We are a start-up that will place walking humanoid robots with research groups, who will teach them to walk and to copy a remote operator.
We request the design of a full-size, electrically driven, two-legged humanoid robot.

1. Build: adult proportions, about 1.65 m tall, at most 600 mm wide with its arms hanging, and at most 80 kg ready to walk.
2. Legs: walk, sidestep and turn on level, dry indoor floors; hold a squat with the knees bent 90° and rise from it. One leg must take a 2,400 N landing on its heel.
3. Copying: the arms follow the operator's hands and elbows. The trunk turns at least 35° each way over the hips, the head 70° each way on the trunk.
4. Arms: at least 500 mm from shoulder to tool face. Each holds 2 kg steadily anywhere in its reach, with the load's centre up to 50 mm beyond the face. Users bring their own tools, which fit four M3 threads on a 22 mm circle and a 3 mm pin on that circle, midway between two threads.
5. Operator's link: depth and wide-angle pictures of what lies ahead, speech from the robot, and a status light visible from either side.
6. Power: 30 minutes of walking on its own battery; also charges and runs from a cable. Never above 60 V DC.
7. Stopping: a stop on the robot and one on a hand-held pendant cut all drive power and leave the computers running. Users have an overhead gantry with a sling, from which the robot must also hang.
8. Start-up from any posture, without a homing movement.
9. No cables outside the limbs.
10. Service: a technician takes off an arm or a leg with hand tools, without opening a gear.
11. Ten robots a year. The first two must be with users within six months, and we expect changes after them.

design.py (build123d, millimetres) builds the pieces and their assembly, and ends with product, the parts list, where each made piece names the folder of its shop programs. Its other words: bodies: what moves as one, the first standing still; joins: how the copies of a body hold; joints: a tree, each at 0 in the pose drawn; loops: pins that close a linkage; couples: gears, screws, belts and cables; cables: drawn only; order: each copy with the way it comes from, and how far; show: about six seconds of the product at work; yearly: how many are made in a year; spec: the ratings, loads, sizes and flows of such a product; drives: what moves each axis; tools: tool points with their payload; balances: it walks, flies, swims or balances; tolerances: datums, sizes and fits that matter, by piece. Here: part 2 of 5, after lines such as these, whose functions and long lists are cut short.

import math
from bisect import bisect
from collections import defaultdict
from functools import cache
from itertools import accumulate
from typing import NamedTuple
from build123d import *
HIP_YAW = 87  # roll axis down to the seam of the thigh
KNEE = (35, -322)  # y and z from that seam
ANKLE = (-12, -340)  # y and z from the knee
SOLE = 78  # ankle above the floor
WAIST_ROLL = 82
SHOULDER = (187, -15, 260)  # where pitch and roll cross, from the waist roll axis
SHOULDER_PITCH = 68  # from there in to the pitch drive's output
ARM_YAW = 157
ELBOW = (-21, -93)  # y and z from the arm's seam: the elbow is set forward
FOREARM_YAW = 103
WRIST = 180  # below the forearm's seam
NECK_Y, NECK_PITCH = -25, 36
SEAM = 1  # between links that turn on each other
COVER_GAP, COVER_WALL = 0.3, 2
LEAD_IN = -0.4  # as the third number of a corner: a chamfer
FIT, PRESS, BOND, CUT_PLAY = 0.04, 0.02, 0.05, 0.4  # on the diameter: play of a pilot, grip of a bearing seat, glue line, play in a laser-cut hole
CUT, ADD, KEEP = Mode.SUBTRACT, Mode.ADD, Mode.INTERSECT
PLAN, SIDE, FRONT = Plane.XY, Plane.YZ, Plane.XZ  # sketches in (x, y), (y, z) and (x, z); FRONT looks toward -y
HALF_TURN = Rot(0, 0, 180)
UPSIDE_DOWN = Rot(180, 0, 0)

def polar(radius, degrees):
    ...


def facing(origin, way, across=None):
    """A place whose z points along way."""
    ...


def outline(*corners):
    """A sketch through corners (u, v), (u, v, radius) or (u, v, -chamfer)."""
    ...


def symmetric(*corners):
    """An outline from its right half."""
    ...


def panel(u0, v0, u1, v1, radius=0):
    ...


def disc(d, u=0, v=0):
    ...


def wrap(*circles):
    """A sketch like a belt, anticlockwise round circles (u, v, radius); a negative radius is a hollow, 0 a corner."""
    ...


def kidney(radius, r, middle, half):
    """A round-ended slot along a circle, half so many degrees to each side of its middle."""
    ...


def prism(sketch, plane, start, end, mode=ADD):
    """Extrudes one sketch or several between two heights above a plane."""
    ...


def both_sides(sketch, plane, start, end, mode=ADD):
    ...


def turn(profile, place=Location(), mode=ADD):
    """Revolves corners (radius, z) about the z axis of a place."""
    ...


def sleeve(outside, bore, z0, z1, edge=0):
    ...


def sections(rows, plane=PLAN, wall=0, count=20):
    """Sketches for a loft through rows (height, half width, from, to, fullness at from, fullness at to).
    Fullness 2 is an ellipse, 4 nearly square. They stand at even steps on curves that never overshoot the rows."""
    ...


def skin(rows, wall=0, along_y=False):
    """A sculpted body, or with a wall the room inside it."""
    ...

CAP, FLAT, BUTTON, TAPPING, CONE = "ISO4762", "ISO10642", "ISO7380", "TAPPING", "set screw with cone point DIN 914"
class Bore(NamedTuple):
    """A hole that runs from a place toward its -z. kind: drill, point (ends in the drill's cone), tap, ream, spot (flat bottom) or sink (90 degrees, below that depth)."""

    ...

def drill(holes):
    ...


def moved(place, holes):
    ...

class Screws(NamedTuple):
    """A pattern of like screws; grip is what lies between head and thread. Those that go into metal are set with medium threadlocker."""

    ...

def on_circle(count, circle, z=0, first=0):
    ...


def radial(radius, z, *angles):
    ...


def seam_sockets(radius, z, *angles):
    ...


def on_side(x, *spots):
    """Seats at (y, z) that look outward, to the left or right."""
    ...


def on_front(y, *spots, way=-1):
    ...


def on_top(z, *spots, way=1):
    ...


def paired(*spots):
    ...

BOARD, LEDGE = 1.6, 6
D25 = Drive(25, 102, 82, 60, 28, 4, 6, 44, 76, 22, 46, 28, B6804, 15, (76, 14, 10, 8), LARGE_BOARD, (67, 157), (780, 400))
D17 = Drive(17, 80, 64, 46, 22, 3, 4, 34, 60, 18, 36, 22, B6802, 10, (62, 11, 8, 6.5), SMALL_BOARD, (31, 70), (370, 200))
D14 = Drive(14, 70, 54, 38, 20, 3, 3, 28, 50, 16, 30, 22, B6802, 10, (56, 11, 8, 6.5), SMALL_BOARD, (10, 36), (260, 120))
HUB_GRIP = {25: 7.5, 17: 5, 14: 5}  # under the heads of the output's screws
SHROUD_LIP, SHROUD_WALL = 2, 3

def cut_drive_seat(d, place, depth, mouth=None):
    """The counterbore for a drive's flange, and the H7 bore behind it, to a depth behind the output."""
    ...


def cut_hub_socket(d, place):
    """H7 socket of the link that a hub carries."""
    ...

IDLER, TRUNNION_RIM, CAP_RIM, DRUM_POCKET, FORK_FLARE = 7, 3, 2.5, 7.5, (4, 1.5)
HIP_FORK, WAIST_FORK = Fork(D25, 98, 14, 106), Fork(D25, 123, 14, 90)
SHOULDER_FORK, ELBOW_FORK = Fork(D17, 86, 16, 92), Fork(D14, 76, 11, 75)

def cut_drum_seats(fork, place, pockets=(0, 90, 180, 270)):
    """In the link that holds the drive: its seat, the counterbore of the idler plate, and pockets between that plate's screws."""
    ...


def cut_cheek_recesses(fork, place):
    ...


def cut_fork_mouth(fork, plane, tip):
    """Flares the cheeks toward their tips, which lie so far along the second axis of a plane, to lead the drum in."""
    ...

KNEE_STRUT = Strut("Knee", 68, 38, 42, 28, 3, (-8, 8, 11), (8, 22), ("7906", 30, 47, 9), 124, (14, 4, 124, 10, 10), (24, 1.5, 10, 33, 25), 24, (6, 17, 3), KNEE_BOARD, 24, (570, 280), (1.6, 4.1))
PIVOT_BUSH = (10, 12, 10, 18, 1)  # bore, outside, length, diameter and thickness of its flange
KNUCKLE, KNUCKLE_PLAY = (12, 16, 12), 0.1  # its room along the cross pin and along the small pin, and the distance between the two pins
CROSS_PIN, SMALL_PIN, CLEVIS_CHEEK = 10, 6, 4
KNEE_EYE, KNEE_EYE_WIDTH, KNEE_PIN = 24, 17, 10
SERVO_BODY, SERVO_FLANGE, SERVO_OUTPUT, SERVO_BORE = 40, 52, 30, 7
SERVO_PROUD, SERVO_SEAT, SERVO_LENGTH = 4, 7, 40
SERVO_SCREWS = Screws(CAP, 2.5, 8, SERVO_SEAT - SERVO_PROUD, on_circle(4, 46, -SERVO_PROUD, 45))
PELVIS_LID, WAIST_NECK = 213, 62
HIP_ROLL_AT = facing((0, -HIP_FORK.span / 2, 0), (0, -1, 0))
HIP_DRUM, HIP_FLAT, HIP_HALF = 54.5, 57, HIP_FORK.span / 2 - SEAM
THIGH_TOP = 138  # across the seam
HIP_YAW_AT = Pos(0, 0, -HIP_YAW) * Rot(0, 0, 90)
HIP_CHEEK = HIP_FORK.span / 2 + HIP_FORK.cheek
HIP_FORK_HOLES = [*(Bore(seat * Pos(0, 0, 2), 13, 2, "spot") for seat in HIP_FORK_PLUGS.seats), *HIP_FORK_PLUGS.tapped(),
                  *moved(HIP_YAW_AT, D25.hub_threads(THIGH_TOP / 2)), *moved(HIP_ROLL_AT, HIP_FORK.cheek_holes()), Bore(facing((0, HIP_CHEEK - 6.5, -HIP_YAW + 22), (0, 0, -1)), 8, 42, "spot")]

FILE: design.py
def make_hip_fork():
    r, cheek = THIGH_TOP / 2, HIP_FORK.cap / 2 + 2
    with BuildPart() as part:
        turn([(0, -HIP_YAW), (r, -HIP_YAW, -0.6), (r, -58, 60), (r + 18, -8, 40), (r + 18, 60), (0, 60)])
        prism(wrap((0, 0, cheek), (-75, -42, -22), (-80, -70, 0), (-80, -100, 0), (80, -100, 0), (80, -70, 0), (75, -42, -22)), FRONT, -HIP_CHEEK - 10, HIP_CHEEK + 10, KEEP)
        prism(symmetric((HIP_CHEEK + 8, -100), (HIP_CHEEK + 8, -74), (HIP_CHEEK, -56, 12), (HIP_CHEEK, 70)), SIDE, -90, 90, KEEP)
        prism(symmetric((HIP_FORK.span / 2, -HIP_DRUM - 7, 7.5), (HIP_FORK.span / 2, 70)), SIDE, -90, 90, CUT)
        for turned in (Location(), HALF_TURN):
            prism(disc(76), turned * Pos(50, 0, -26) * Rot(0, 115, 0), -45, 50, CUT)
            prism(kidney(53, 8, 0, 42), turned, -HIP_YAW, 7 - HIP_YAW, CUT)
        prism([kidney(53, 8, 270, 12), disc(66)], PLAN, -HIP_YAW, 19 - HIP_YAW, CUT)
        cut_hub_socket(D25, HIP_YAW_AT)
        prism(panel(-9.5, -9.5, 9.5, HIP_CHEEK - 2, 9.2), PLAN, -HIP_YAW, 22 - HIP_YAW, CUT)
        cut_cheek_recesses(HIP_FORK, HIP_ROLL_AT)
        cut_fork_mouth(HIP_FORK, SIDE, cheek)
        drill(HIP_FORK_HOLES)
    return part.part


# ---------------------------------------------------------------- thigh; its origin is the middle of the seam
THIGH = ((-SEAM, 69, -69, 69, 2, 2), (-40, 69, -70, 68, 2.1, 2.1), (-100, 66, -72, 63, 2.4, 2.3), (-160, 63, -76, 64, 2.6, 2.4), (-220, 55, -77, 60, 2.8, 2.3),
         (-270, 48, -74, 58, 3.2, 3), (-320, 44, -66, 64, 3.6, 4.5), (-356, 42, -60, 64, 3.8, 4.5))
THIGH_SEAT, THIGH_BAND = 30, 49  # faces under the side covers
THIGH_COVER = ((-52, -68, 16), (-52, -150, 200), (-61, -252, 36), (-6, -298, 24), (30, -266, 40), (44, -222, 60), (84, -150), (84, -44), (8, -45, 90))
THIGH_RECESS = ((-52, -70, 8), *THIGH_COVER[1:8], (32, -44.8, 8), (32, -130, 6), (-30, -130, 6), (-30, -64, 8))  # the same, round the band that carries the knee drive
THIGH_BACK = (44, -196, -50)  # y, and from z to z, where the two covers close the back
KNEE_BOSS, KNEE_WIDE, KNEE_GAP = 29, 47, 28
KNEE_ANCHOR = (0, -100)  # pivot of the knee drive
THIGH_FACET = ((-72, -60), (-73, -257))  # the flat down its front
KNEE_LEVER, LEVER_HALF = polar(53, 116), 19  # its pin in the shank, from the knee, and half the width over its lugs; the arm is longest with the knee bent 60 degrees
KNEE_BEARING = ("F6202", 15, 35, 11)
PIVOT_SEAT = 4.3  # a pivot screw's shoulder stops 0.3 short of it, so that its head clamps the inner ring
BEARING_RIM = 1.5
THIGH_SKIRT_END = (-48, -74, 39, -40)  # from y and z to y and z: the skirt under a cover ends square where it meets the band
THIGH_COVER_SPOTS = ((-45, -92), (-42, -259), (-6, -272), (42, -212))
THIGH_COVER_SCREWS = Screws(CAP, 3, 8, 3, on_side(THIGH_SEAT + 3, *THIGH_COVER_SPOTS))
KNEE_CAP_SCREWS = Screws(FLAT, 2.5, 8, 3, on_circle(3, 46, 3, 30))
KNEE_CAP_AT = [seat for side in (1, -1) for seat in on_side(side * KNEE_WIDE, KNEE)]
THIGH_HOLES = [*D25.mounting().tapped(), *seam_sockets(THIGH_TOP / 2 + 0.3, -7, *range(15, 360, 30)),
               *THIGH_COVER_SCREWS.tapped(), *THIGH_COVER_SCREWS._replace(seats=on_side(-THIGH_SEAT - 3, *THIGH_COVER_SPOTS)).tapped(),
               *KNEE_CAP_SCREWS.at(*KNEE_CAP_AT).tapped(), Bore(*on_side(THIGH_BAND, KNEE_ANCHOR), PIVOT_BUSH[1], 2 * THIGH_BAND, "ream")]


def cut_bearing_seat(bearing, place, height):
    """For a flanged bearing whose inner face lies at the place: an N7 bore, and a counterbore out to that height."""
    _, _, outer, width = bearing
    bore = (outer - PRESS) / 2
    turn([(0, 0), (bore, 0), (bore, width - BEARING_RIM, -0.3), (outer / 2 + 2, width - BEARING_RIM), (outer / 2 + 2, height), (0, height)], place, CUT)


def inset(corners, by):
    """A smaller outline, inside these corners."""
    return Face(outline(*corners).outer_wire().offset_2d(-by))


def make_thigh():
    """One billet; its windows and the knee's gap have the corners of an 18 mm cutter"""
    with BuildPart() as part:
        add(skin(THIGH))
        turn([(0, -KNEE_WIDE), (KNEE_BOSS, -KNEE_WIDE), (KNEE_BOSS + 10, 1 - KNEE_GAP), (KNEE_BOSS + 10, KNEE_GAP - 1), (KNEE_BOSS, KNEE_WIDE), (0, KNEE_WIDE)], *on_side(0, KNEE))
        prism(outline((THIGH_FACET[0][0], 0), *THIGH_FACET, (12, -348, 10), (KNEE[0] + 10, KNEE[1]), (62, -268), (90, -240), (90, 0)), SIDE, -80, 80, KEEP)
        prism(disc(2 * KNEE_BOSS, *KNEE), SIDE, -KNEE_WIDE, KNEE_WIDE)
        both_sides(outline(*THIGH_COVER), SIDE, THIGH_BAND, 80, CUT)
        both_sides(outline(*THIGH_RECESS), SIDE, THIGH_SEAT, 80, CUT)
        prism(outline((-48, -118, 9.5), (-56, -250, 16), (-36, -253, 3), (-36, -268, 9.5), (34, -268, 9.5), (34, -118, 9.5)), SIDE, -THIGH_BAND - 1, THIGH_BAND + 1, CUT)
        prism(panel(THIGH_BACK[0], THIGH_BACK[1], 90, THIGH_BACK[2]), SIDE, -THIGH_BAND - 1, THIGH_BAND + 1, CUT)
        prism(panel(-25, -179, 25, -67, 9.5), FRONT, -90, 42, CUT)
        prism(panel(-25, -179, 25, -80, 9.5), FRONT, -90, 60, CUT)
        prism(panel(-25, -262, 25, -150, 9.5), FRONT, -90, 0, CUT)
        cut_drive_seat(D25, Location(), D25.length + 3.5, THIGH_TOP - 10)
        turn(sleeve(THIGH_TOP - 10, D25.flange + 2, -D25.seat - 7, -D25.seat), mode=CUT)  # for lightness
        prism(kidney((THIGH_TOP - 8 + D25.flange) / 4, 5.5, 270, 55), PLAN, -57, -D25.seat, CUT)
        prism(disc(KNEE_STRUT.flange + 4, 0, KNEE_ANCHOR[0]), PLAN, -122, -D25.length, CUT)
        prism(panel(-KNEE_GAP, -37, KNEE_GAP, 90, 9.5), PLAN, -360, -276, CUT)
        prism(panel(-11, -52, 11, 40, 9.5), PLAN, -360, -261, CUT)
        prism(panel(-LEVER_HALF - 1.5, -20, LEVER_HALF + 1.5, 33, 9.5), PLAN, -360, -261, CUT)  # for the lever of a straight knee
        for side in (1, -1):
            cut_bearing_seat(KNEE_BEARING, *on_side(side * (KNEE_GAP - 0.5), KNEE), 20)
        drill(THIGH_HOLES)
    return part.part


def make_thigh_cover(side):
    with BuildPart() as part:
        add(skin(THIGH))
        with BuildPart(mode=KEEP):
            prism(inset(THIGH_COVER, COVER_GAP), SIDE, THIGH_BAND + 0.5, 80)
            prism(inset(THIGH_RECESS, COVER_GAP + 0.2) - panel(*THIGH_SKIRT_END), SIDE, THIGH_SEAT, THIGH_BAND + 0.5)
            prism(panel(THIGH_BACK[0] + 3, THIGH_BACK[1] + COVER_GAP, 80, THIGH_BACK[2] - COVER_GAP), SIDE, COVER_GAP / 2, THIGH_SEAT)
        with BuildPart(mode=CUT):
            add(skin(THIGH, COVER_WALL))
            prism(inset(THIGH_COVER, COVER_GAP + 1.8), SIDE, -1, 80, KEEP)
            THIGH_COVER_SCREWS.bosses(9, -4, 50, CUT)
        drill(THIGH_COVER_SCREWS.clear(45))
        if side < 0:
            mirror(about=SIDE, mode=Mode.REPLACE)
    return part.part


def make_knee_cap():
    with BuildPart() as part:
        turn([(0, 4.5), (8, 4.5, 40), (18, 3), (KNEE_BOSS - 2, 3, 1.5), (KNEE_BOSS - 2, 0), (16, 0), (8, 2), (0, 2)])
        turn(sleeve(14, 12, 4, 5), mode=CUT)
        drill(KNEE_CAP_SCREWS.clear())
    return part.part


# ---------------------------------------------------------------- shank; its origin lies on the knee axis
SHANK = ((4, 44, -100, 18, 2.4, 2.4), (-40, 56, -96, 31, 2.3, 2.4), (-100, 59, -89, 44, 2.4, 2.4), (-140, 56, -85, 34, 2.6, 2.5), (-180, 46, -79, 7, 2.8, 2.7), (-225, 35.5, -68, -10, 3, 3),
         (-260, 40, -62, 8, 3.4, 3), (-300, 47, -58, 26, 3.6, 3), (-340, 50, -58, 32, 3.6, 3), (-384, 46, -54, 28, 3.4, 3))
SHANK_SEAT, PAD_SEAT, ANKLE_GAP = 19.5, 38, 29
SHANK_BROW = (-84, -13, 7)  # the rounded upper edge of the shin
CALF_END = -172  # the covers close the back of the calf down to here
SHANK_COVER = ((-78, -15, 7.5), (-70, -150, 300), (-58, -224, 16), (-24, -224, 14), (2, CALF_END), (70, CALF_END), (70, -92))
SHIN_NECK = (-58, -32, 10.8, -223)  # the passage of the two ball screws through the closed neck: from y, to y, corner radius, z of its mouth
CALF_WINDOW = ((-71, -42, 9.5), (-39, -42, 9.5), (-36, -64, 8), (-16, -64, 4), (-15.5, -53, 7.1), (-2, -53, 7.1), (4, -76, 12), (-15, -190, 20), (-22, -207, 7.5), (SHIN_NECK[1] + 1, -211, 2), (SHIN_NECK[1] + 1, SHIN_NECK[3], 10.5),
               (SHIN_NECK[0], SHIN_NECK[3], 10.5), (-62, -184, 60), (-68, -140, 60))  # between shin and spine, round the lug of the drives
SPINE_BACK = ((14, -66, 7.1), (70, -95), (70, CALF_END), (-2, CALF_END, 7.1))
ANKLE_PAD = ((-31, -250, 4), (-32, -320, 80), (-36, -374, 24), (22, -374, 26), (19, -302, 60))
ANKLE_ANCHOR = (29, -26, -54)  # upper knuckle of each ankle drive
ANKLE_LEVER = (14, -47, 23)  # its lower knuckle, from the ankle
CROSS_HALF, CHEEK_FLOOR = 9, PAD_SEAT - 4  # half the thickness of the ankle's cross; floor of the pocket in each cheek
STOP_PIN, STOP_REACH, STOP_ANGLE, STOP_FINGER = (10, 70), 19, 26, 6  # a pin through both cheeks; with the toes so many degrees up, two fingers of the cross meet it so far before the axis; their width
ANKLE_STOP = tuple((Pos(0, *ANKLE) * Rot(-STOP_ANGLE, 0, 0) * Pos(0, -STOP_REACH, CROSS_HALF + STOP_PIN[0] / 2)).position)[1:]  # y and z of the pin
ANKLE_SHORTEST, SCREW_ROOM = 220, 31  # between the small pins of a drive, with the toes up and the foot rolled; half the width in which the screws swing
DRIVE_TIP, DRIVE_WAY_OUT = (32, -229, 17), ((38, 15, 104), (50, 0, 0))  # the left drive, less its clevis, tips out of the calf about this x and z by this angle, and is drawn up out of the neck
KNUCKLE_WAY_OUT = ((12.6, 0, 0), (0, 10, 0), (30, 0, 0))  # takes a lower knuckle out of its clevis, and round the ankle's cheek
SPACER_WAY_OUT = ((0, -20, 8), (45, 0, 0))  # takes an upper knuckle's washer over the web of the drive's cap, and out of the calf
SHANK_COVER_SPOTS, PAD_SPOTS = ((-69, -32), (-27, -215), (6, -67)), ((-20, -282), (-8, -365))
SHANK_COVER_SCREWS = Screws(CAP, 3, 8, 3, on_side(SHANK_SEAT + 3, *SHANK_COVER_SPOTS))
PAD_SCREWS = Screws(CAP, 2.5, 6, 1.5, on_side(PAD_SEAT + 1.5, *PAD_SPOTS))
KNEE_LUG = KNEE_GAP - 1.5
SHANK_CABLE_WAY, KNEE_PIN_LOCK = Bore(Pos(0, -8, -5), 9, 52), Pos(LEVER_HALF - 5, *KNEE_LEVER) * Pos(0, 0, KNEE_PIN / 2 + 6)
SHANK_HOLES = [hole for side in (1, -1) for hole in (
    *SHANK_COVER_SCREWS._replace(seats=on_side(side * (SHANK_SEAT + 3), *SHANK_COVER_SPOTS)).tapped(), *PAD_SCREWS._replace(seats=on_side(side * (PAD_SEAT + 1.5), *PAD_SPOTS)).tapped(),
    Bore(*on_side(side * (KNEE_GAP - 0.5), (0, 0)), KNEE_BEARING[1], PIVOT_SEAT, "spot"), Bore(*on_side(side * (KNEE_GAP - 0.5 - PIVOT_SEAT), (0, 0)), 10, 17, "tap"))]
SHANK_HOLES += [Bore(*on_side(LEVER_HALF, KNEE_LEVER), KNEE_PIN - PRESS, 2 * LEVER_HALF, "ream"), Bore(KNEE_PIN_LOCK, 4, 8, "tap"), SHANK_CABLE_WAY,
                Bore(*on_side(SHANK_SEAT, ANKLE_ANCHOR[1:]), CROSS_PIN, 2 * SHANK_SEAT, "ream"), Bore(*on_side(PAD_SEAT, ANKLE), PIVOT_BUSH[1], 2 * PAD_SEAT, "ream"),
                Bore(*on_side(CHEEK_FLOOR, ANKLE_STOP), STOP_PIN[0] - PRESS, 2 * CHEEK_FLOOR, "ream")]


def make_shank():
    """One billet, and a closed frame: the shin before the two ankle drives and a spine behind them run from the knee's lugs into a ring at the neck, which carries the ankle's fork."""
    (ay, az), (front, back, corner, mouth), slot = ANKLE, SHIN_NECK, KNEE_EYE_WIDTH / 2 + 0.5
    with BuildPart() as part:
        add(skin(SHANK))
        prism(wrap(SHANK_BROW, (-85, -100, 0), (-70, -215, 0), (-99, -303, -58), (ay, az - 4, 36), (-30, -325, 56), (30, -215, -42), (60, -120, 0), (60, -78, 0)), SIDE, -70, 70, KEEP)
        prism(wrap((0, 0, 17), (*KNEE_LEVER, 11), (-54, -26, 0), (8, -58, 0)), SIDE, -LEVER_HALF, LEVER_HALF)
        prism(wrap((0, 0, 17), (-26, -41, 0), (8, -58, 0)), SIDE, -KNEE_LUG, KNEE_LUG)
        prism(disc(19), SIDE, 0.5 - KNEE_GAP, KNEE_GAP - 0.5)
        both_sides(outline(*SHANK_COVER), SIDE, SHANK_SEAT, 70, CUT)
        prism([outline(*CALF_WINDOW), outline(*SPINE_BACK)], SIDE, -70, 70, CUT)
        prism(panel(-slot, -95, slot, 40), PLAN, -5, 60, CUT)
        prism(panel(-slot, -76, slot, -18, 7.5), PLAN, -22, 0, CUT)  # for lightness
        prism(symmetric((ANKLE_GAP, -400), (ANKLE_GAP, -272, 60), (12, -228, 12)), FRONT, -60, 80, CUT)
        extrude(PLAN.offset(mouth + 12) * panel(-SCREW_ROOM, front, SCREW_ROOM, back, corner), amount=80, dir=(0, 0, -1), taper=1, mode=CUT)  # the draft clears the cutter's shank
        prism(panel(-SCREW_ROOM, -300, SCREW_ROOM, -243, 12), FRONT, corner - back + 1, 80, CUT)
        prism(panel(-ANKLE_GAP - 3, -318, ANKLE_GAP + 3, -264, 7.5), FRONT, 33, 70, CUT)  # clears clevises and lower cross pin, toes up and rolled
        both_sides(outline(*ANKLE_PAD), SIDE, PAD_SEAT, 70, CUT)
        both_sides(outline((-29, -289, 7.5), (0, -289, 7.5), (13, -310, 7.5), (13, -326, 7.5), (-29, -326, 7.5)), SIDE, CHEEK_FLOOR, PAD_SEAT, CUT)  # for lightness
        drill(SHANK_HOLES)
    return part.part


def make_shank_cover(side):
    """Half of the calf; the two meet at the back, behind the spine"""
    with BuildPart() as part:
        add(skin(SHANK))
        with BuildPart(mode=KEEP):
            prism(inset(SHANK_COVER, COVER_GAP), SIDE, SHANK_SEAT, 70)
            prism(outline((7, CALF_END + COVER_GAP), (69, CALF_END + COVER_GAP), (69, -95), (24, -72)), SIDE, COVER_GAP / 2, SHANK_SEAT)
        with BuildPart(mode=CUT):
            add(skin(SHANK, COVER_WALL))
            prism(inset(SHANK_COVER, COVER_GAP + 1.5), SIDE, -1, 70, KEEP)
            SHANK_COVER_SCREWS.bosses(9, -3, 50, CUT)
        prism(panel(-56, -230, SHIN_NECK[1], -205), SIDE, 0, SCREW_ROOM, CUT)
        drill(SHANK_COVER_SCREWS.clear(40))
        if side < 0:
            mirror(about=SIDE, mode=Mode.REPLACE)
    return part.part


def make_ankle_pad(side):
    with BuildPart() as part:
        add(skin(SHANK))
        prism(inset(ANKLE_PAD, COVER_GAP), SIDE, PAD_SEAT, 70, KEEP)
        prism(disc(26, *ANKLE), SIDE, PAD_SEAT, PAD_SEAT + 5, CUT)
        drill(PAD_SCREWS.clear(15))
        if side < 0:
            mirror(about=SIDE, mode=Mode.REPLACE)
    return part.part


# ---------------------------------------------------------------- ankle and foot; their origin is where the two axes cross
FOOT_GAP, END_PLAY = 25, 0.05  # half the room between the foot's two towers; between the cross and the flange of each bush
CROSS = tuple(gap - PIVOT_BUSH[4] - END_PLAY for gap in (ANKLE_GAP, FOOT_GAP))  # half length along x and y
CROSS_ENDS = [*on_side(CROSS[0], (0, 0)), *on_side(-CROSS[0], (0, 0)), *on_front(-CROSS[1], (0, 0)), *on_front(CROSS[1], (0, 0), way=1)]
ANKLE_SCREW, CROSS_SEAT = (10, 20, 8, 8, 15), 9.8  # the shoulder screws that are its journals, and how deep their shoulders stand in it


def make_ankle_cross():
    """Its two fingers run forward close to the cheeks, and stop it on the shank's pin before the ball screws reach the neck"""
    (x, y), arm, finger, tip = CROSS, CROSS_HALF, CROSS[0] - STOP_FINGER, STOP_REACH + 2.5
    with BuildPart() as part:
        prism(symmetric((arm, -y), (arm, -arm, 6), (finger, -arm, 6), (finger, -tip), (x, -tip), (x, arm), (arm, arm, 6), (arm, y)), PLAN, -arm, arm)
        for end in CROSS_ENDS:
            prism(disc(ANKLE_SCREW[0]), end, -CROSS_SEAT, 0, CUT)
        drill([Bore(end * Pos(0, 0, -CROSS_SEAT), ANKLE_SCREW[2], depth, "tap") for end, depth in zip(CROSS_ENDS, (10, 10, 12, 12))])
    return part.part


TREAD, INSTEP_SEAT, INSTEP_Y, FOOT_TOP = 6, -60, -66, 14
FOOT = ((TREAD - SOLE, 47, -182, 58, 2.7, 3.4), (INSTEP_SEAT, 47, -180, 57, 2.7, 3.4), (-45, 45, -160, 56, 2.6, 3.4), (-22, 40, -116, 54, 2.6, 3.4), (0, 33, -82, 52, 2.8, 3.4), (FOOT_TOP, 26, -62, 48, 3, 3.4))
INSTEP_SCREWS = Screws(TAPPING, 2.9, 9.5, 3.5, on_top(INSTEP_SEAT - 3.5, *paired((33, -98)), (0, -162), way=-1))
THRUST_WASHER = 1
FOOT_LUG = ANKLE_LEVER[0] - KNUCKLE[0] / 2 - THRUST_WASHER
FOOT_HOLES = [*INSTEP_SCREWS.clear(SOLE - TREAD + INSTEP_SEAT - INSTEP_SCREWS.grip), Bore(*on_side(FOOT_LUG, ANKLE_LEVER[1:]), CROSS_PIN, 2 * FOOT_LUG, "ream")]
FOOT_HOLES += [hole for end, deep in zip(CROSS_ENDS[2:], (32, 22)) for seat in [end * Pos(0, 0, END_PLAY + PIVOT_BUSH[2])]
               for hole in (Bore(seat * Pos(0, 0, deep), ANKLE_SCREW[4] + 1, deep, "spot"), Bore(seat, PIVOT_BUSH[1], PIVOT_BUSH[2] - PIVOT_BUSH[4], "ream"))]


def instep_zone(gap):
    return outline((-200, INSTEP_SEAT), (INSTEP_Y - gap, INSTEP_SEAT, 18 + gap), (INSTEP_Y - gap, 40), (-200, 40))


def make_foot():
    """Pocketed from below, under the sole"""
    with BuildPart() as part:
        add(skin(FOOT))
        prism(instep_zone(0), SIDE, -60, 60, CUT)
        prism(wrap((*ANKLE_LEVER[1:], 9.5), (-61, 8, 0), (-30, 8, 0)), SIDE, -FOOT_LUG, FOOT_LUG)
        prism(symmetric((FOOT_GAP, -46, 10), (FOOT_GAP, 40)), SIDE, -60, 60, CUT)
        both_sides(outline((-46, 40), (-44, -52, 30), (44, -52, 26), (46, 40)), SIDE, 22, 60, CUT)
        for sketch, top in ((panel(-26, -152, 26, -88, 12), -50), (symmetric((37, -80, 14), (37, 46, 32)), -62), (symmetric((34, -64, 10), (34, 36, 22)), -55), (panel(-19, -64, 19, 40, 8), -49),
                            (panel(-26, -61, 26, -47, 6.5), -22), (panel(-18, -61, 18, -29.5, 6.5), -13), (panel(-18, 29.5, 18, 45, 6.5), -14)):
            prism(sketch, PLAN, -SOLE, top, CUT)
        drill(FOOT_HOLES)
    return part.part


def make_instep_cover():
    with BuildPart() as part:
        add(skin(FOOT))
        prism(instep_zone(COVER_GAP), SIDE, -60, 60, KEEP)
        with BuildPart(mode=CUT):
            add(skin(FOOT, COVER_WALL))
            prism(panel(-200, -SOLE, INSTEP_Y - 18, 0), SIDE, -60, 60, KEEP)
            INSTEP_SCREWS.bosses(8, -60, 0, CUT)
        drill([hole._replace(depth=60) for hole in INSTEP_SCREWS.tapped()])
    return part.part


def make_sole():
    with BuildPart() as part:
        extrude(Pos(0, 0, -TREAD) * sections(FOOT)[0], amount=TREAD, dir=(0, 0, 1))
        prism([disc(7, seat.position.X, seat.position.Y) for seat in INSTEP_SCREWS.seats], PLAN, -SOLE, 0, CUT)  # for the driver
    return part.part


# ---------------------------------------------------------------- waist; its origin lies on the roll axis
WAIST_ROLL_AT = facing((0, -82, 0), (0, -1, 0))
WAIST_HALF, TURNTABLE, WAIST_STRAP = 52, 28, 6  # the turntable's upper half is its plate
WAIST_FRONT, WAIST_BACK = -82 + D25.seat, -82 + WAIST_FORK.span - SEAM
STRAP_FOOT = TURNTABLE / 2 - WAIST_ROLL
STRAP_TOP, COMB = 44, (15, 23, -10, 3)  # the cable comb behind each strap: from y, to y, lower end, thickness
STRAP_LOW, STRAP_HIGH = [(y, STRAP_FOOT + 7) for y in (-27, -8, 11)], [(-8, z) for z in (-9, 14, 37)]
STRAP_DOWELS = [[seat for side in (1, -1) for seat in on_side(side * WAIST_HALF, *spots)] for spots in ([(y, STRAP_FOOT + 7) for y in (-17.5, 1.5)], [(-8, z) for z in (-20, 25.5)])]  # they carry the trunk's moments
COMB_SCREWS = Screws(BUTTON, 3, 8, COMB[3], [seat for side in (1, -1) for seat in on_side(side * (WAIST_HALF + COMB[3]), *((sum(COMB[:2]) / 2, z) for z in (COMB[2] + 5, STRAP_TOP - 5)))])
STRAP_PIN = 5
# The straps are screwed to turntable and ring before their dowel holes are drilled and reamed through both, so the four stay a set
TURNTABLE_MATCHED, WAIST_RING_MATCHED = ([Bore(seat, STRAP_PIN, 6, "ream") for seat in seats] for seats in STRAP_DOWELS)
STRAP_MATCHED = [Bore(seat * Pos(0, 0, WAIST_STRAP), STRAP_PIN, WAIST_STRAP, "ream") for seats in STRAP_DOWELS for seat in seats[:2]]
STRAP_SCREWS = [Screws(BUTTON, 5, 12, WAIST_STRAP, [seat for side in (1, -1) for seat in on_side(side * (WAIST_HALF + WAIST_STRAP), *spots)]) for spots in (STRAP_LOW, STRAP_HIGH)]
TURNTABLE_AT = Pos(0, 0, -WAIST_ROLL)
TURNTABLE_HOLES = [*moved(TURNTABLE_AT, [*D25.output_screws(HUB_GRIP[25]).clear(TURNTABLE - HUB_GRIP[25]), Bore(Pos(0, 0, TURNTABLE) * D25.dowels[0], D25.pin, TURNTABLE, "ream"),
                                         Bore(Pos(0, 0, TURNTABLE), 16, TURNTABLE)]), *STRAP_SCREWS[0].tapped(), *TURNTABLE_MATCHED]
WAIST_RING_HOLES = [*moved(WAIST_ROLL_AT, WAIST_FORK.drum_holes()), *STRAP_SCREWS[1].tapped(), *WAIST_RING_MATCHED,
                    *COMB_SCREWS.tapped(), Bore(facing((0, 3, -WAIST_HALF - 2), (0, 0, -1)), 18, 16)]


def make_turntable():
    with BuildPart() as part:
        prism(symmetric((20, -46, 12), (WAIST_HALF, -35, 2), (WAIST_HALF, 19, 2), (20, 46, 12)), TURNTABLE_AT, TURNTABLE / 2, TURNTABLE)
        prism(disc(WAIST_NECK + 2), TURNTABLE_AT, -1.5, TURNTABLE / 2)
        prism(disc(D25.output + FIT), TURNTABLE_AT, -2, 0, CUT)
        drill(TURNTABLE_HOLES)
    return part.part


def make_waist_strap():
    with BuildPart() as part:
        prism(outline((-34, STRAP_FOOT, 2), (18, STRAP_FOOT, 2), (18, -48, 8), (11, -38, 8), (11, STRAP_TOP, 3), (-27, STRAP_TOP, 3), (-27, -38, 8), (-34, -48, 8)), SIDE, WAIST_HALF, WAIST_HALF + WAIST_STRAP)
        drill([hole for screws in STRAP_SCREWS for hole in screws._replace(seats=screws.seats[:3]).clear()])
        drill(STRAP_MATCHED)
    return part.part


def make_cable_comb():
    """The cables are tied in its notches."""
    front, back, low, thick = COMB
    with BuildPart() as part:
        prism(panel(front, low, back, STRAP_TOP, 2), SIDE, WAIST_HALF, WAIST_HALF + thick)
        prism([panel(back - 3, z - 3, back + 2, z + 3, 1) for z in (5, 17, 29)], SIDE, WAIST_HALF, WAIST_HALF + thick, CUT)
        drill(COMB_SCREWS._replace(seats=COMB_SCREWS.seats[:2]).clear())
    return part.part


def make_waist_ring():
    with BuildPart() as part:
        prism(disc(2 * WAIST_HALF + 3), FRONT, -WAIST_BACK, -WAIST_FRONT)
        both_sides(outline((-20, -26), (4, -26), (COMB[1] + 1, COMB[2] - 2), (COMB[1] + 1, STRAP_TOP), (-20, STRAP_TOP)), SIDE, 25, WAIST_HALF)
        prism(symmetric((0, -35), polar(WAIST_HALF + 1, -55), (WAIST_HALF, -26), (0, -26)), FRONT, -4, 20)  # runs the seats of the straps out into the drum
        both_sides(panel(-36, -60, COMB[1] + 1, 60), SIDE, WAIST_HALF, 60, CUT)
        cut_drum_seats(WAIST_FORK, WAIST_ROLL_AT, (90, 270))
        prism(panel(-22, 13, 22, 30, 8), PLAN, 30, 60, CUT)
        drill(WAIST_RING_HOLES)
    return part.part


FLOOR, DECK, ROOF = 56, 6, 352  # underside of the torso's floor; thickness of floor and roof; underside of the roof
SHIELD = ((24, -47, 26), (53, -22, 40), (59, FLOOR))
SHIELD_SCREWS = Screws(FLAT, 5, 16, DECK, [facing((x, FLOOR + DECK, WAIST_FORK.cheek / 2), (0, 1, 0)) for x in (-46, 0, 46)])
SHIELD_COVER_SCREWS = Screws(FLAT, 2.5, 8, CAP_RIM, on_top(WAIST_FORK.cheek + CAP_RIM, *paired((48, 34), (44, -12), (22, -38))))
SHIELD_AT = (WAIST_ROLL_AT, facing((0, WAIST_BACK + SEAM, 0), (0, 1, 0), (-1, 0, 0)))


def shield_holes(driven):
    back = SHIELD_AT[1].inverse() * WAIST_ROLL_AT
    own = WAIST_FORK.driven_holes() if driven else moved(back, WAIST_FORK.idle_holes())
    return [*own, *SHIELD_SCREWS.tapped(), *SHIELD_COVER_SCREWS.tapped()]


def make_waist_shield(driven):
    """Hangs from the torso: the front one on the roll drive's output, the rear one on its trunnion."""
    with BuildPart() as part:
        prism(symmetric(*SHIELD), PLAN, 0, WAIST_FORK.cheek)
        turn(sleeve(WAIST_FORK.recess, 0, WAIST_FORK.web, WAIST_FORK.cheek), mode=CUT)
        drill(shield_holes(driven))
    return part.part


def make_shield_cover():
    top = WAIST_FORK.cheek + CAP_RIM
    with BuildPart() as part:
        prism(symmetric((23.5, -46, 25), (52, -21.5, 39), (57.5, FLOOR - 2, 2)), PLAN, WAIST_FORK.cheek, top)
        prism(disc(WAIST_FORK.recess), PLAN, 0, top - 1.5, CUT)
        prism([panel(u - 7, FLOOR - 13, u + 7, FLOOR, 1) for u in (54, -54)], PLAN, 0, top, CUT)
        drill(SHIELD_COVER_SCREWS.clear())
    return part.part


# ---------------------------------------------------------------- torso; its origin lies on the waist roll axis
CHEST_Y, CHEST_HALF, CHEST_TOP, FLANK_X, FLANK_Y, BACK_Y = -111, 80, 300, 110, -22, 120  # inner faces of the covers
SHEET, BEND, COVER_LOW, COVER_TOP = 1.5, 2, FLOOR - 1, 306  # the edges of the chest have the radius of the brake's punch
CHAMFER_ANGLE, BROW_ANGLE = 50, 10
SHOULDER_PITCH_AT = facing((SHOULDER[0] - SHOULDER_PITCH, *SHOULDER[1:]), (1, 0, 0))
WALL_OUT, WALL, RIB_X, RIB, RIB_DEPTH = SHOULDER[0] - SHOULDER_PITCH - D17.seat, 8, 57, 8, 14
REAR_X = FLANK_X + 3
NECK_YAW_AT = Pos(0, NECK_Y, ROOF + DECK + SERVO_SEAT)
WALL_SPOTS, RIB_Y = paired(*((WALL_OUT - WALL / 2, y) for y in (-54, 0, 54))), CHEST_Y + RIB_DEPTH / 2
FLOOR_SCREWS = Screws(CAP, 4, 14, DECK, on_top(FLOOR, *WALL_SPOTS, *paired((RIB_X, RIB_Y)), way=-1))
ROOF_SCREWS = Screws(BUTTON, 4, 14, DECK, on_top(ROOF + DECK, *WALL_SPOTS, *paired((RIB_X, RIB_Y + 8))))
CHEST_SCREWS = Screws(BUTTON, 3, 8, SHEET, on_front(CHEST_Y - SHEET, *paired(*((RIB_X, 77 + 70 * k) for k in range(4)))))
REAR_LOW_SCREWS = Screws(BUTTON, 3, 8, SHEET, [seat for side in (1, -1) for seat in on_side(side * (REAR_X + SHEET), *((y, FLOOR + DECK / 2) for y in (-12, 0, 100)))])
REAR_POST = REAR_X - WALL_OUT
REAR_HIGH_SCREWS = Screws(BUTTON, 3, 8, SHEET, [seat for side in (1, -1) for seat in on_side(side * (REAR_X + SHEET), (-8, 198), (6, 198), (50, 290))])
FAN, FAN_DEPTH, FAN_SPOTS = 40, 10, paired((23.5, 92))  # holes on a 32 square
FAN_SCREWS = Screws(BUTTON, 3, 16, SHEET + FAN_DEPTH, on_front(CHEST_Y - SHEET, *((x + u, z + v) for x, z in FAN_SPOTS for u, v in paired((16, 16), (16, -16)))))
COMPUTERS = {"Motion computer": (122, 76, 32), "Vision computer": (206, 88, 42)}  # underside, height, depth
COMPUTER_EAR = 3
COMPUTER_SCREWS = {name: Screws(CAP, 3, 8, COMPUTER_EAR, on_front(CHEST_Y + RIB_DEPTH + COMPUTER_EAR, *paired((RIB_X, z + 18), (RIB_X, z + high - 16)), way=1)) for name, (z, high, _) in COMPUTERS.items()}
BATTERY = (156, 84, 220)
BATTERY_AT = Pos(0, 74, FLOOR + DECK)
BATTERY_SCREWS = Screws(CAP, 5, 14, DECK, on_top(FLOOR, *paired((68, 42), (68, 106)), way=-1))
POWER_BOARD, POWER_POST = (156, 76), 8
POWER_AT = Pos(0, -20, FLOOR + DECK + POWER_POST)
POWER_SCREWS = Screws(CAP, 3, 6, BOARD, on_top(BOARD, *paired((73, 33), (73, -33)), (0, -34)))
POWER_PORTS = {"waist": (1.5, 31), "left leg": (23, 31), "right leg": (-20, 31), "left arm": (42, 31), "right arm": (-39, 31), "neck": (58.5, 31), "brake": (-55.5, 31), "stop": (-73, 22), "pendant": (73, 22),
               "thermal switches": (-72, 9), "charge": (-17.5, -2.5), "plus": (-48, -6), "minus": (-30, -6), "to contactor": (-6, -23), "from contactor": (9, -23), "coil": (-26, -32), "Motion computer": (30, -31), "Vision computer": (44, -31),
               "fieldbus": (62, 12), "control": (-40, -32), "left fan": (60, -32), "right fan": (-60, -32), "left lamp": (71, -22), "right lamp": (-71, -22)}
RESISTOR, RESISTOR_AT = (48, 16, 16), [Pos(x, y, FLOOR + DECK) for x, y in paired((63, -74))]  # the two brake resistors, which the floor cools
RESISTOR_SCREWS = Screws(CAP, 3, 6, 2, on_top(2, *paired((28.5, 0))))
CONTACTOR_AT = Pos(0, -76, FLOOR + DECK)
CONTACTOR_SCREWS = Screws(CAP, 4, 8, 3, on_top(3, *paired((24, 0))))
EYE_SPOTS = paired((70, 6))

FLOOR_HOLES = [*FLOOR_SCREWS.clear(), *BATTERY_SCREWS.clear(), *SHIELD_SCREWS.at(*SHIELD_AT).clear(), *REAR_LOW_SCREWS.tapped(), *CONTACTOR_SCREWS.at(CONTACTOR_AT).tapped(),
               *(hole._replace(depth=DECK + 1) for hole in RESISTOR_SCREWS.at(*RESISTOR_AT).tapped()), *(Bore(POWER_AT * seat * Pos(0, 0, -BOARD - POWER_POST), 3, DECK + 1, "tap") for seat in POWER_SCREWS.seats)]
ROOF_HOLES = [*ROOF_SCREWS.clear(), *SERVO_SCREWS.at(NECK_YAW_AT).tapped(), *(Bore(seat, 8.5, DECK) for seat in on_top(ROOF + DECK, *EYE_SPOTS))]


def make_torso_floor():
    with BuildPart() as part:
        prism(symmetric((CHEST_HALF, CHEST_Y + 0.5, 4), (FLANK_X - 0.5, -74, 4), (FLANK_X - 0.5, FLANK_Y + 1), (REAR_X, FLANK_Y + 1), (REAR_X, BACK_Y - 0.5, 4)), PLAN, FLOOR, FLOOR + DECK)
        prism([panel(-58, -49, 58, 31, 8), panel(-58, 66, 58, 110, 8), *(panel(u - 6, -66, u + 6, 88, 5) for u in (-99, 99))], PLAN, FLOOR, FLOOR + DECK, CUT)
        drill(FLOOR_HOLES)
    return part.part


def make_torso_roof():
    with BuildPart() as part:
        prism(symmetric((62, CHEST_Y + 9, 3), (WALL_OUT + 2, -62, 6), (WALL_OUT + 2, 64, 6), (76, BACK_Y, 8)), PLAN, ROOF, ROOF + DECK)
        prism([disc(SERVO_BODY + 0.4, 0, NECK_Y), panel(-66, 24, 66, 108, 10), panel(-46, -90, 46, -56, 8)], PLAN, ROOF, ROOF + DECK, CUT)
        drill(ROOF_HOLES)
    return part.part


def on_left(holes, x):
    """Those of the holes that lie within the left plate at x."""
    return [hole for hole in holes if abs(hole.place.position.X - x) < WALL]


WALL_HOLES = [*D17.mounting().at(SHOULDER_PITCH_AT).tapped(), *on_left([*FLOOR_SCREWS.tapped(), *ROOF_SCREWS.tapped()], WALL_OUT - WALL / 2),
              *(Bore(seat * Pos(0, 0, -SHEET - REAR_POST), 3, WALL + 1, "tap") for seat in REAR_HIGH_SCREWS.seats[:3])]
RIB_HOLES = on_left([hole for screws in (FLOOR_SCREWS, ROOF_SCREWS, CHEST_SCREWS, *COMPUTER_SCREWS.values()) for hole in screws.tapped()], RIB_X)


def make_torso_wall():
    """Both walls are this piece: all its holes run through or stand in its middle."""
    with BuildPart() as part:
        prism(panel(-62, FLOOR + DECK, 62, ROOF), SIDE, WALL_OUT - WALL, WALL_OUT)
        prism([panel(-50, 80, 50, 188, 12), panel(-50, 310, 38, 336, 8), panel(32, 200, 52, 278, 8), disc(D17.body, *SHOULDER[1:])], SIDE, 0, WALL_OUT, CUT)
        drill(WALL_HOLES)
    return part.part


def make_chest_rib():
    back = CHEST_Y + RIB_DEPTH
    with BuildPart() as part:
        prism(outline((CHEST_Y, FLOOR + DECK), (back, FLOOR + DECK), (back, CHEST_TOP), (back + 9, ROOF), (CHEST_Y + 10, ROOF), (CHEST_Y, CHEST_TOP - 4)), SIDE, RIB_X - RIB / 2, RIB_X + RIB / 2)
        drill(RIB_HOLES)
    return part.part


def past_bend(place, angle, radius=BEND):
    """Where the sheet goes on after a bend that starts on the y axis of a place and turns toward its -z."""
    return place * Pos(0, 0, -radius) * Rot(0, angle, 0) * Pos(0, 0, radius)


def bend(place, angle, v0, v1, thick=SHEET, radius=BEND):
    plane = Plane(place * Pos(0, 0, -radius))
    revolve(place * (SIDE * panel(v0, 0, v1, thick)), Axis(plane.origin, plane.y_dir), angle)


def slots(*spans, width=2.2):
    return [wrap((u0, v0, width / 2), (u1, v1, width / 2)) for u0, v0, u1, v1 in spans]


CHEST_AT = facing((0, CHEST_Y, 0), (0, -1, 0))
CHAMFER_AT = past_bend(CHEST_AT * Pos(CHEST_HALF, 0, 0), CHAMFER_ANGLE)
CHAMFER_WIDTH = (FLANK_X - CHEST_HALF - BEND) / math.cos(math.radians(CHAMFER_ANGLE))
FLANK_AT = past_bend(CHAMFER_AT * Pos(CHAMFER_WIDTH, 0, 0), 90 - CHAMFER_ANGLE)
BROW_HINGE = CHEST_AT * Pos(0, CHEST_TOP, 0) * Rot(0, 0, 90)
BROW_AT = past_bend(BROW_HINGE, BROW_ANGLE)
SPEAKER, SPEAKER_SPOTS = 36, [BROW_AT * Pos(26, v, SHEET) for v in (33, -33)]
SPEAKER_RIM = 1.5
SPEAKER_SCREWS = Screws(BUTTON, 2.5, 6, SHEET + SPEAKER_RIM, on_top(SPEAKER_RIM, *paired((13.5, 13.5), (13.5, -13.5))))
LAMP, LAMP_SPOT = (10, 34), (-62, 210)
SHOULDER_CLEAR = D17.flange + 2 * SHROUD_WALL + 3


def chest_vents():
    """Slots of the slanted panels: a long field that tapers below, and a small one that tapers above."""
    u0, u1, pitch = 9, CHAMFER_WIDTH - 9, 5.5
    lower = [(u0, 108 + pitch * k, min(u0 + 1 + 4.5 * k, u1), 108 + pitch * k) for k in range(20)]
    upper = [(u0 + 4 * max(k - 1, 0), 235 + pitch * k, u1, 235 + pitch * k) for k in range(8)]
    return slots(*lower, *upper)


def fan_grille(x, z):
    """Eight openings round a solid hub, parted by one ring and four spokes."""
    with BuildSketch() as grille:
        with Locations((x, z)):
            Circle(19)
            Circle(13.2, mode=CUT)
            Circle(11.6)
            Circle(5, mode=CUT)
            for angle in (45, -45):
                Rectangle(FAN, 2, rotation=angle, mode=CUT)
    return list(grille.faces())


def make_chest_cover():
    flank, start = FLANK_Y - FLANK_AT.position.Y, FLANK_AT.position.Y
    with BuildPart() as part:
        prism(panel(0, COVER_LOW, CHEST_HALF, CHEST_TOP), CHEST_AT, 0, SHEET)
        bend(CHEST_AT * Pos(CHEST_HALF, 0, 0), CHAMFER_ANGLE, COVER_LOW, CHEST_TOP)
        prism(panel(0, COVER_LOW, CHAMFER_WIDTH, CHEST_TOP), CHAMFER_AT, 0, SHEET)
        prism(chest_vents(), CHAMFER_AT, 0, SHEET, CUT)
        bend(CHAMFER_AT * Pos(CHAMFER_WIDTH, 0, 0), 90 - CHAMFER_ANGLE, COVER_LOW, CHEST_TOP)
        prism(panel(0, COVER_LOW, flank, CHEST_TOP), FLANK_AT, 0, SHEET)
        u, v, (du, dv) = LAMP_SPOT[0] - start, LAMP_SPOT[1], ((size + CUT_PLAY) / 2 for size in LAMP)
        prism([disc(SHOULDER_CLEAR, SHOULDER[1] - start, SHOULDER[2]), panel(SHOULDER[1] - start - 26, SHOULDER[2], flank, CHEST_TOP),
               panel(u - du, v - dv, u + du, v + dv, 2)], FLANK_AT, 0, SHEET, CUT)
        mirror(about=SIDE)
        bend(BROW_HINGE, BROW_ANGLE, 4 - CHEST_HALF, CHEST_HALF - 4)
        prism(outline((0, 4 - CHEST_HALF), (34, 8 - CHEST_HALF, 10), (52, -60, 3), (52, 60, 3), (34, CHEST_HALF - 8, 10), (0, CHEST_HALF - 4)), BROW_AT, 0, SHEET)
        prism([face for spot in FAN_SPOTS for face in fan_grille(*spot)], CHEST_AT, 0, SHEET, CUT)
        drill([*CHEST_SCREWS.clear(), *FAN_SCREWS.clear(), *SPEAKER_SCREWS.at(*SPEAKER_SPOTS).clear(), *(Bore(spot, SPEAKER - 6 + CUT_PLAY, SHEET) for spot in SPEAKER_SPOTS)])
    return part.part


BACK_AT = facing((0, BACK_Y, 0), (0, 1, 0), (-1, 0, 0))
REAR_FLANK_AT = past_bend(BACK_AT * Pos(REAR_X - BEND, 0, 0), 90)
STOP_AT, SWITCH_AT, PENDANT_AT, INLET_AT = (BACK_AT * Pos(u, z, SHEET) for u, z in ((0, 322), (45, 322), (-45, 322), (-94, 100)))
PANEL_THREAD = 16


def make_back_cover():
    start = BACK_Y - BEND
    flank = start - FLANK_Y - 1
    with BuildPart() as part:
        prism(outline((0, COVER_LOW), (REAR_X - BEND, COVER_LOW), (REAR_X - BEND, COVER_TOP), (REAR_X - 12, COVER_TOP), (76, ROOF - 1, 4), (0, ROOF - 1)), BACK_AT, 0, SHEET)
        bend(BACK_AT * Pos(REAR_X - BEND, 0, 0), 90, COVER_LOW, COVER_TOP)
        prism(panel(0, COVER_LOW, flank, COVER_TOP), REAR_FLANK_AT, 0, SHEET)
        prism([disc(SHOULDER_CLEAR, start - SHOULDER[1], SHOULDER[2]), panel(start - SHOULDER[1] - 26, SHOULDER[2], flank, COVER_TOP),
               *slots(*((start - 14, 90 + 6 * k, start - 62, 104 + 6 * k) for k in range(7)))], REAR_FLANK_AT, 0, SHEET, CUT)
        mirror(about=SIDE)
        drill([*REAR_LOW_SCREWS.clear(), *REAR_HIGH_SCREWS.clear(), *(Bore(place, PANEL_THREAD + CUT_PLAY, SHEET) for place in (STOP_AT, SWITCH_AT, PENDANT_AT, INLET_AT))])
    return part.part


def make_power_board():
    with BuildPart() as part:
        prism(panel(-POWER_BOARD[0] / 2, -POWER_BOARD[1] / 2, POWER_BOARD[0] / 2, POWER_BOARD[1] / 2), PLAN, 0, BOARD)
        drill([Bore(seat, 3.2, BOARD) for seat in POWER_SCREWS.seats])
    return part.part


# ---------------------------------------------------------------- shoulder and upper arm; their origin is where pitch and roll cross
SHOULDER_ROLL_AT = facing((0, -SHOULDER_FORK.span / 2, 0), (0, -1, 0))
SHOULDER_SOCKET_AT = facing((-SHOULDER_PITCH, 0, 0), (1, 0, 0))
ARM, ARM_HEAD, BAND = 88, 47.5, (-94, 84.5)  # the grey band's upper edge, and the diameter under it
SHOULDER_CHEEK = SHOULDER_FORK.span / 2 + SHOULDER_FORK.cheek
SHOULDER_FLOOR, SHOULDER_ROOT = D17.hub[1] + 1.5 - SHOULDER_PITCH, 5  # x of the face between the cheeks, and the radius at their roots
SHOULDER_WAY, SHOULDER_WAY_AT = 7, (SHOULDER_FLOOR + 4, SHOULDER_CHEEK - 9)  # the cable's two holes, and x and y where they cross, clear of the socket's ring
SHOULDER_NOTCH = ARM / 2 + 1  # y of the flat that the inward one starts on
SHOULDER_SCREWS = D17.hub_screws(12).at(SHOULDER_SOCKET_AT)
SHOULDER_HOLES = [*moved(SHOULDER_SOCKET_AT, D17.hub_threads(ARM / 2 + 0.5)), *moved(SHOULDER_ROLL_AT, SHOULDER_FORK.cheek_holes()), Bore(facing((-SHOULDER_PITCH + 16, SHOULDER_WAY_AT[1], 0), (-1, 0, 0)), SHOULDER_WAY, 36, "spot"),
                  Bore(facing((SHOULDER_WAY_AT[0], SHOULDER_NOTCH, 0), (0, 1, 0)), SHOULDER_WAY, 12, "spot")]


def make_shoulder_fork():
    inner, root = SHOULDER_FORK.span / 2, -SHOULDER_PITCH - 1
    with BuildPart() as part:
        turn([(0, 0), (ARM / 2, 0, -0.6), (ARM / 2, 11.5, 4), (64, 23, 14), (82, 56, 30), (82, 125), (0, 125)], SHOULDER_SOCKET_AT)
        prism(wrap((0, 0, SHOULDER_FORK.cap / 2 + 5), (root, ARM / 2 + 2, 0), (root, -ARM / 2 - 2, 0)), FRONT, -SHOULDER_CHEEK, SHOULDER_CHEEK, KEEP)
        prism(panel(-ARM_HEAD - 2.5, -inner, 70, inner), PLAN, -60, 60, CUT)
        prism(panel(SHOULDER_FLOOR, 6 - inner, 0, inner - 6, SHOULDER_ROOT), PLAN, -60, 60, CUT)
        cut_hub_socket(D17, SHOULDER_SOCKET_AT)
        prism(panel(-16, -5, 16, 5, 4.5), SHOULDER_SOCKET_AT, -1, 18, CUT)
        prism(panel(root, -5, SHOULDER_WAY_AT[0] + 4.5, 5, 4.5), FRONT, -SHOULDER_CHEEK, -SHOULDER_NOTCH, CUT)
        cut_cheek_recesses(SHOULDER_FORK, SHOULDER_ROLL_AT)
        cut_fork_mouth(SHOULDER_FORK, PLAN.rotated((0, 0, -90)), SHOULDER_FORK.cap / 2 + 5)
        drill(SHOULDER_HOLES)
    return part.part


ARM_YAW_AT = Pos(0, 0, -ARM_YAW) * UPSIDE_DOWN
ARM_ROOM = 106
BAND_SCREWS = Screws(FLAT, 2.5, 8, (ARM + 1 - BAND[1]) / 2 - 0.1, radial((ARM + 1) / 2 - 0.1, BAND[0] - 5, 0, 180))
UPPER_ARM_HOLES = [*moved(SHOULDER_ROLL_AT, SHOULDER_FORK.drum_holes()), *D17.mounting().at(ARM_YAW_AT).tapped(), Bore(ARM_YAW_AT * Pos(0, -20, -ARM_ROOM), 18, 32), *BAND_SCREWS.tapped(),
                   *seam_sockets(ARM / 2, BAND[0] + 4, *range(20, 360, 40)),
                   *(Bore(ARM_YAW_AT * seat, 6.5, 46, "point") for first_ in (15, 30, 45) for seat in on_circle(6, D17.circle + 1.4, -D17.seat, first_))]  # these last for lightness


def make_upper_arm():
    half = SHOULDER_FORK.span / 2 - SEAM
    with BuildPart() as part:
        turn([(0, SEAM - ARM_YAW), (BAND[1] / 2, SEAM - ARM_YAW, LEAD_IN), (BAND[1] / 2, BAND[0]), (ARM / 2, BAND[0]), (ARM / 2, -76, 120), (60, -14, 80), (60, 55), (0, 55)])
        prism(wrap((0, 0, ARM_HEAD), (-ARM / 2 - 1, -ARM_YAW, 0), (ARM / 2 + 1, -ARM_YAW, 0)), FRONT, -60, 60, KEEP)
        prism(symmetric((ARM / 2 + 2, -ARM_YAW), (ARM / 2 + 2, -80), (half, -60, 20), (half, 60)), SIDE, -60, 60, KEEP)
        cut_drum_seats(SHOULDER_FORK, SHOULDER_ROLL_AT)
        cut_drive_seat(D17, ARM_YAW_AT, ARM_ROOM)
        drill(UPPER_ARM_HOLES)
    return part.part


def make_arm_band():
    with BuildPart() as part:
        turn(sleeve(ARM + 1, BAND[1] + 0.4, SEAM - ARM_YAW, BAND[0], -0.5))
        drill(BAND_SCREWS.clear(0.5))
    return part.part


# ---------------------------------------------------------------- elbow and forearm; their origin lies on the elbow axis
ELBOW_AT = facing((ELBOW_FORK.span / 2, 0, 0), (1, 0, 0))
ELBOW_SOCKET_AT = Pos(0, -ELBOW[0], -ELBOW[1]) * UPSIDE_DOWN
FOREARM, ELBOW_DRUM = 78, 38.5
ELBOW_SCREWS = D17.hub_screws(12).at(ELBOW_SOCKET_AT)
ELBOW_HOLES = [*moved(ELBOW_SOCKET_AT, D17.hub_threads(ARM / 2 - 1)), *moved(ELBOW_AT, ELBOW_FORK.drum_holes()), Bore(Pos(-20, 13, 50), 12, 34),
               *moved(ELBOW_SOCKET_AT, seam_sockets(ARM / 2 - 1, 4, 0, 70, 110, 180, 250, 290))]


def make_elbow_link():
    half = ELBOW_FORK.span / 2 - SEAM
    with BuildPart() as part:
        turn([(0, 0), (ARM / 2 - 1, 0, -0.6), (ARM / 2 - 1, 14, 100), (half - 0.5, 52, 100), (half - 1, 76, 30), (11, 112), (0, 112)], ELBOW_SOCKET_AT)
        prism(disc(2 * ELBOW_DRUM), SIDE, -60, 60)
        fillet(edges().filter_by(GeomType.BSPLINE), 3.5)
        both_sides(disc(2 * ELBOW_DRUM + 1), SIDE, half - 6, half)  # the rings at the drum's ends
        both_sides(disc(2 * ELBOW_DRUM + 7), SIDE, half, 60, CUT)
        cut_hub_socket(D17, ELBOW_SOCKET_AT)
        turn(sleeve(58, 0, 0, 52), ELBOW_SOCKET_AT, CUT)
        cut_drum_seats(ELBOW_FORK, ELBOW_AT)
        drill(ELBOW_HOLES)
    return part.part


FOREARM_YAW_AT = Pos(0, -ELBOW[0], -FOREARM_YAW)
FOREARM_ROWS = ((-FOREARM_YAW, 39, -18, 60, 2, 2), (-88, 39, -18, 60, 2, 2), (-62, 42, -19, 63, 2.3, 2.3), (-36, 46.5, -24, 65, 3, 2.8), (-8, 47.5, -28, 60, 3.4, 3), (20, 47, -28, 44, 3.4, 3))
ELBOW_CHEEK = ELBOW_FORK.span / 2 + ELBOW_FORK.cheek
FOREARM_SCREWS = D14.hub_screws(12).at(FOREARM_YAW_AT)
FOREARM_CABLE_WAY = facing((-46, 4, -19), (-15, -11, 43))
FOREARM_HOLES = [*moved(FOREARM_YAW_AT, D14.hub_threads(FOREARM / 2 + 0.5)), *moved(ELBOW_AT, ELBOW_FORK.cheek_holes()), Bore(FOREARM_CABLE_WAY, 6, 47, "point"), Bore(*on_side(-ELBOW_CHEEK, (5, -29)), 9, ELBOW_FORK.cheek)]


def make_forearm():
    inner = ELBOW_FORK.span / 2
    with BuildPart() as part:
        add(skin(FOREARM_ROWS))
        prism(outline((-40, -110), (75, -110), (75, -50), (30, 18), (-40, 0)), SIDE, -60, 60, KEEP)
        turn([(0, -ELBOW_CHEEK), (ELBOW_DRUM - 0.5, -ELBOW_CHEEK), (ELBOW_DRUM + 2, -inner), (ELBOW_DRUM + 2, inner), (ELBOW_DRUM - 0.5, ELBOW_CHEEK), (0, ELBOW_CHEEK)], *on_side(0, (0, 0)))
        prism(outline((-45, -57), (-10, -42), (80, -42), (80, 60), (-45, 60)), SIDE, -inner, inner, CUT)
        cut_hub_socket(D14, FOREARM_YAW_AT)
        turn(sleeve(50, 0, 0, 40), FOREARM_YAW_AT, CUT)
        turn(sleeve(64, 0, 37, 62), FOREARM_YAW_AT, CUT)
        cut_cheek_recesses(ELBOW_FORK, ELBOW_AT)
        cut_fork_mouth(ELBOW_FORK, FRONT, ELBOW_DRUM + 2)
        drill(FOREARM_HOLES)
    return part.part


# ---------------------------------------------------------------- wrist; its origin is the middle of the forearm's seam
WRIST_RING, WRIST_IN, WRIST_OUT, WRIST_END, WRIST_COVER = 42, -26, -37, 37, 13  # ring's length; faces of the side arm; its end radius
BELT_SPAN, PULLEY, BELT = 90, 34, 1.5  # 3 mm pitch, 36 teeth, belt 288
BELT_TORQUE = (2, 4)  # what the belt bears, 120 N steadily; the servo's current is limited to it
WRIST_SERVO_AT = facing((0, WRIST_OUT, BELT_SPAN - WRIST), (0, -1, 0))
WRIST_AT = facing((0, WRIST_OUT, -WRIST), (0, -1, 0))
WRIST_BEARING = ("CRBT305", 30, 41, 5)
WRIST_COVER_SPOTS = paired((23, -40), (27, -150), (20, -205))
WRIST_COVER_SCREWS = Screws(CAP, 2.5, 10, 5, on_front(WRIST_OUT - 5, *WRIST_COVER_SPOTS))
CAN_SCREWS = Screws(TAPPING, 2.9, 16, WRIST_IN - WRIST_OUT - 3, on_front(WRIST_OUT + 3, *paired((22, -113))))
WRIST_ARM_HOLES = [*D14.mounting().tapped(), *SERVO_SCREWS.at(WRIST_SERVO_AT).tapped(), *WRIST_COVER_SCREWS.tapped(), *CAN_SCREWS.clear(3), *seam_sockets(FOREARM / 2, -6, *range(0, 360, 36))]
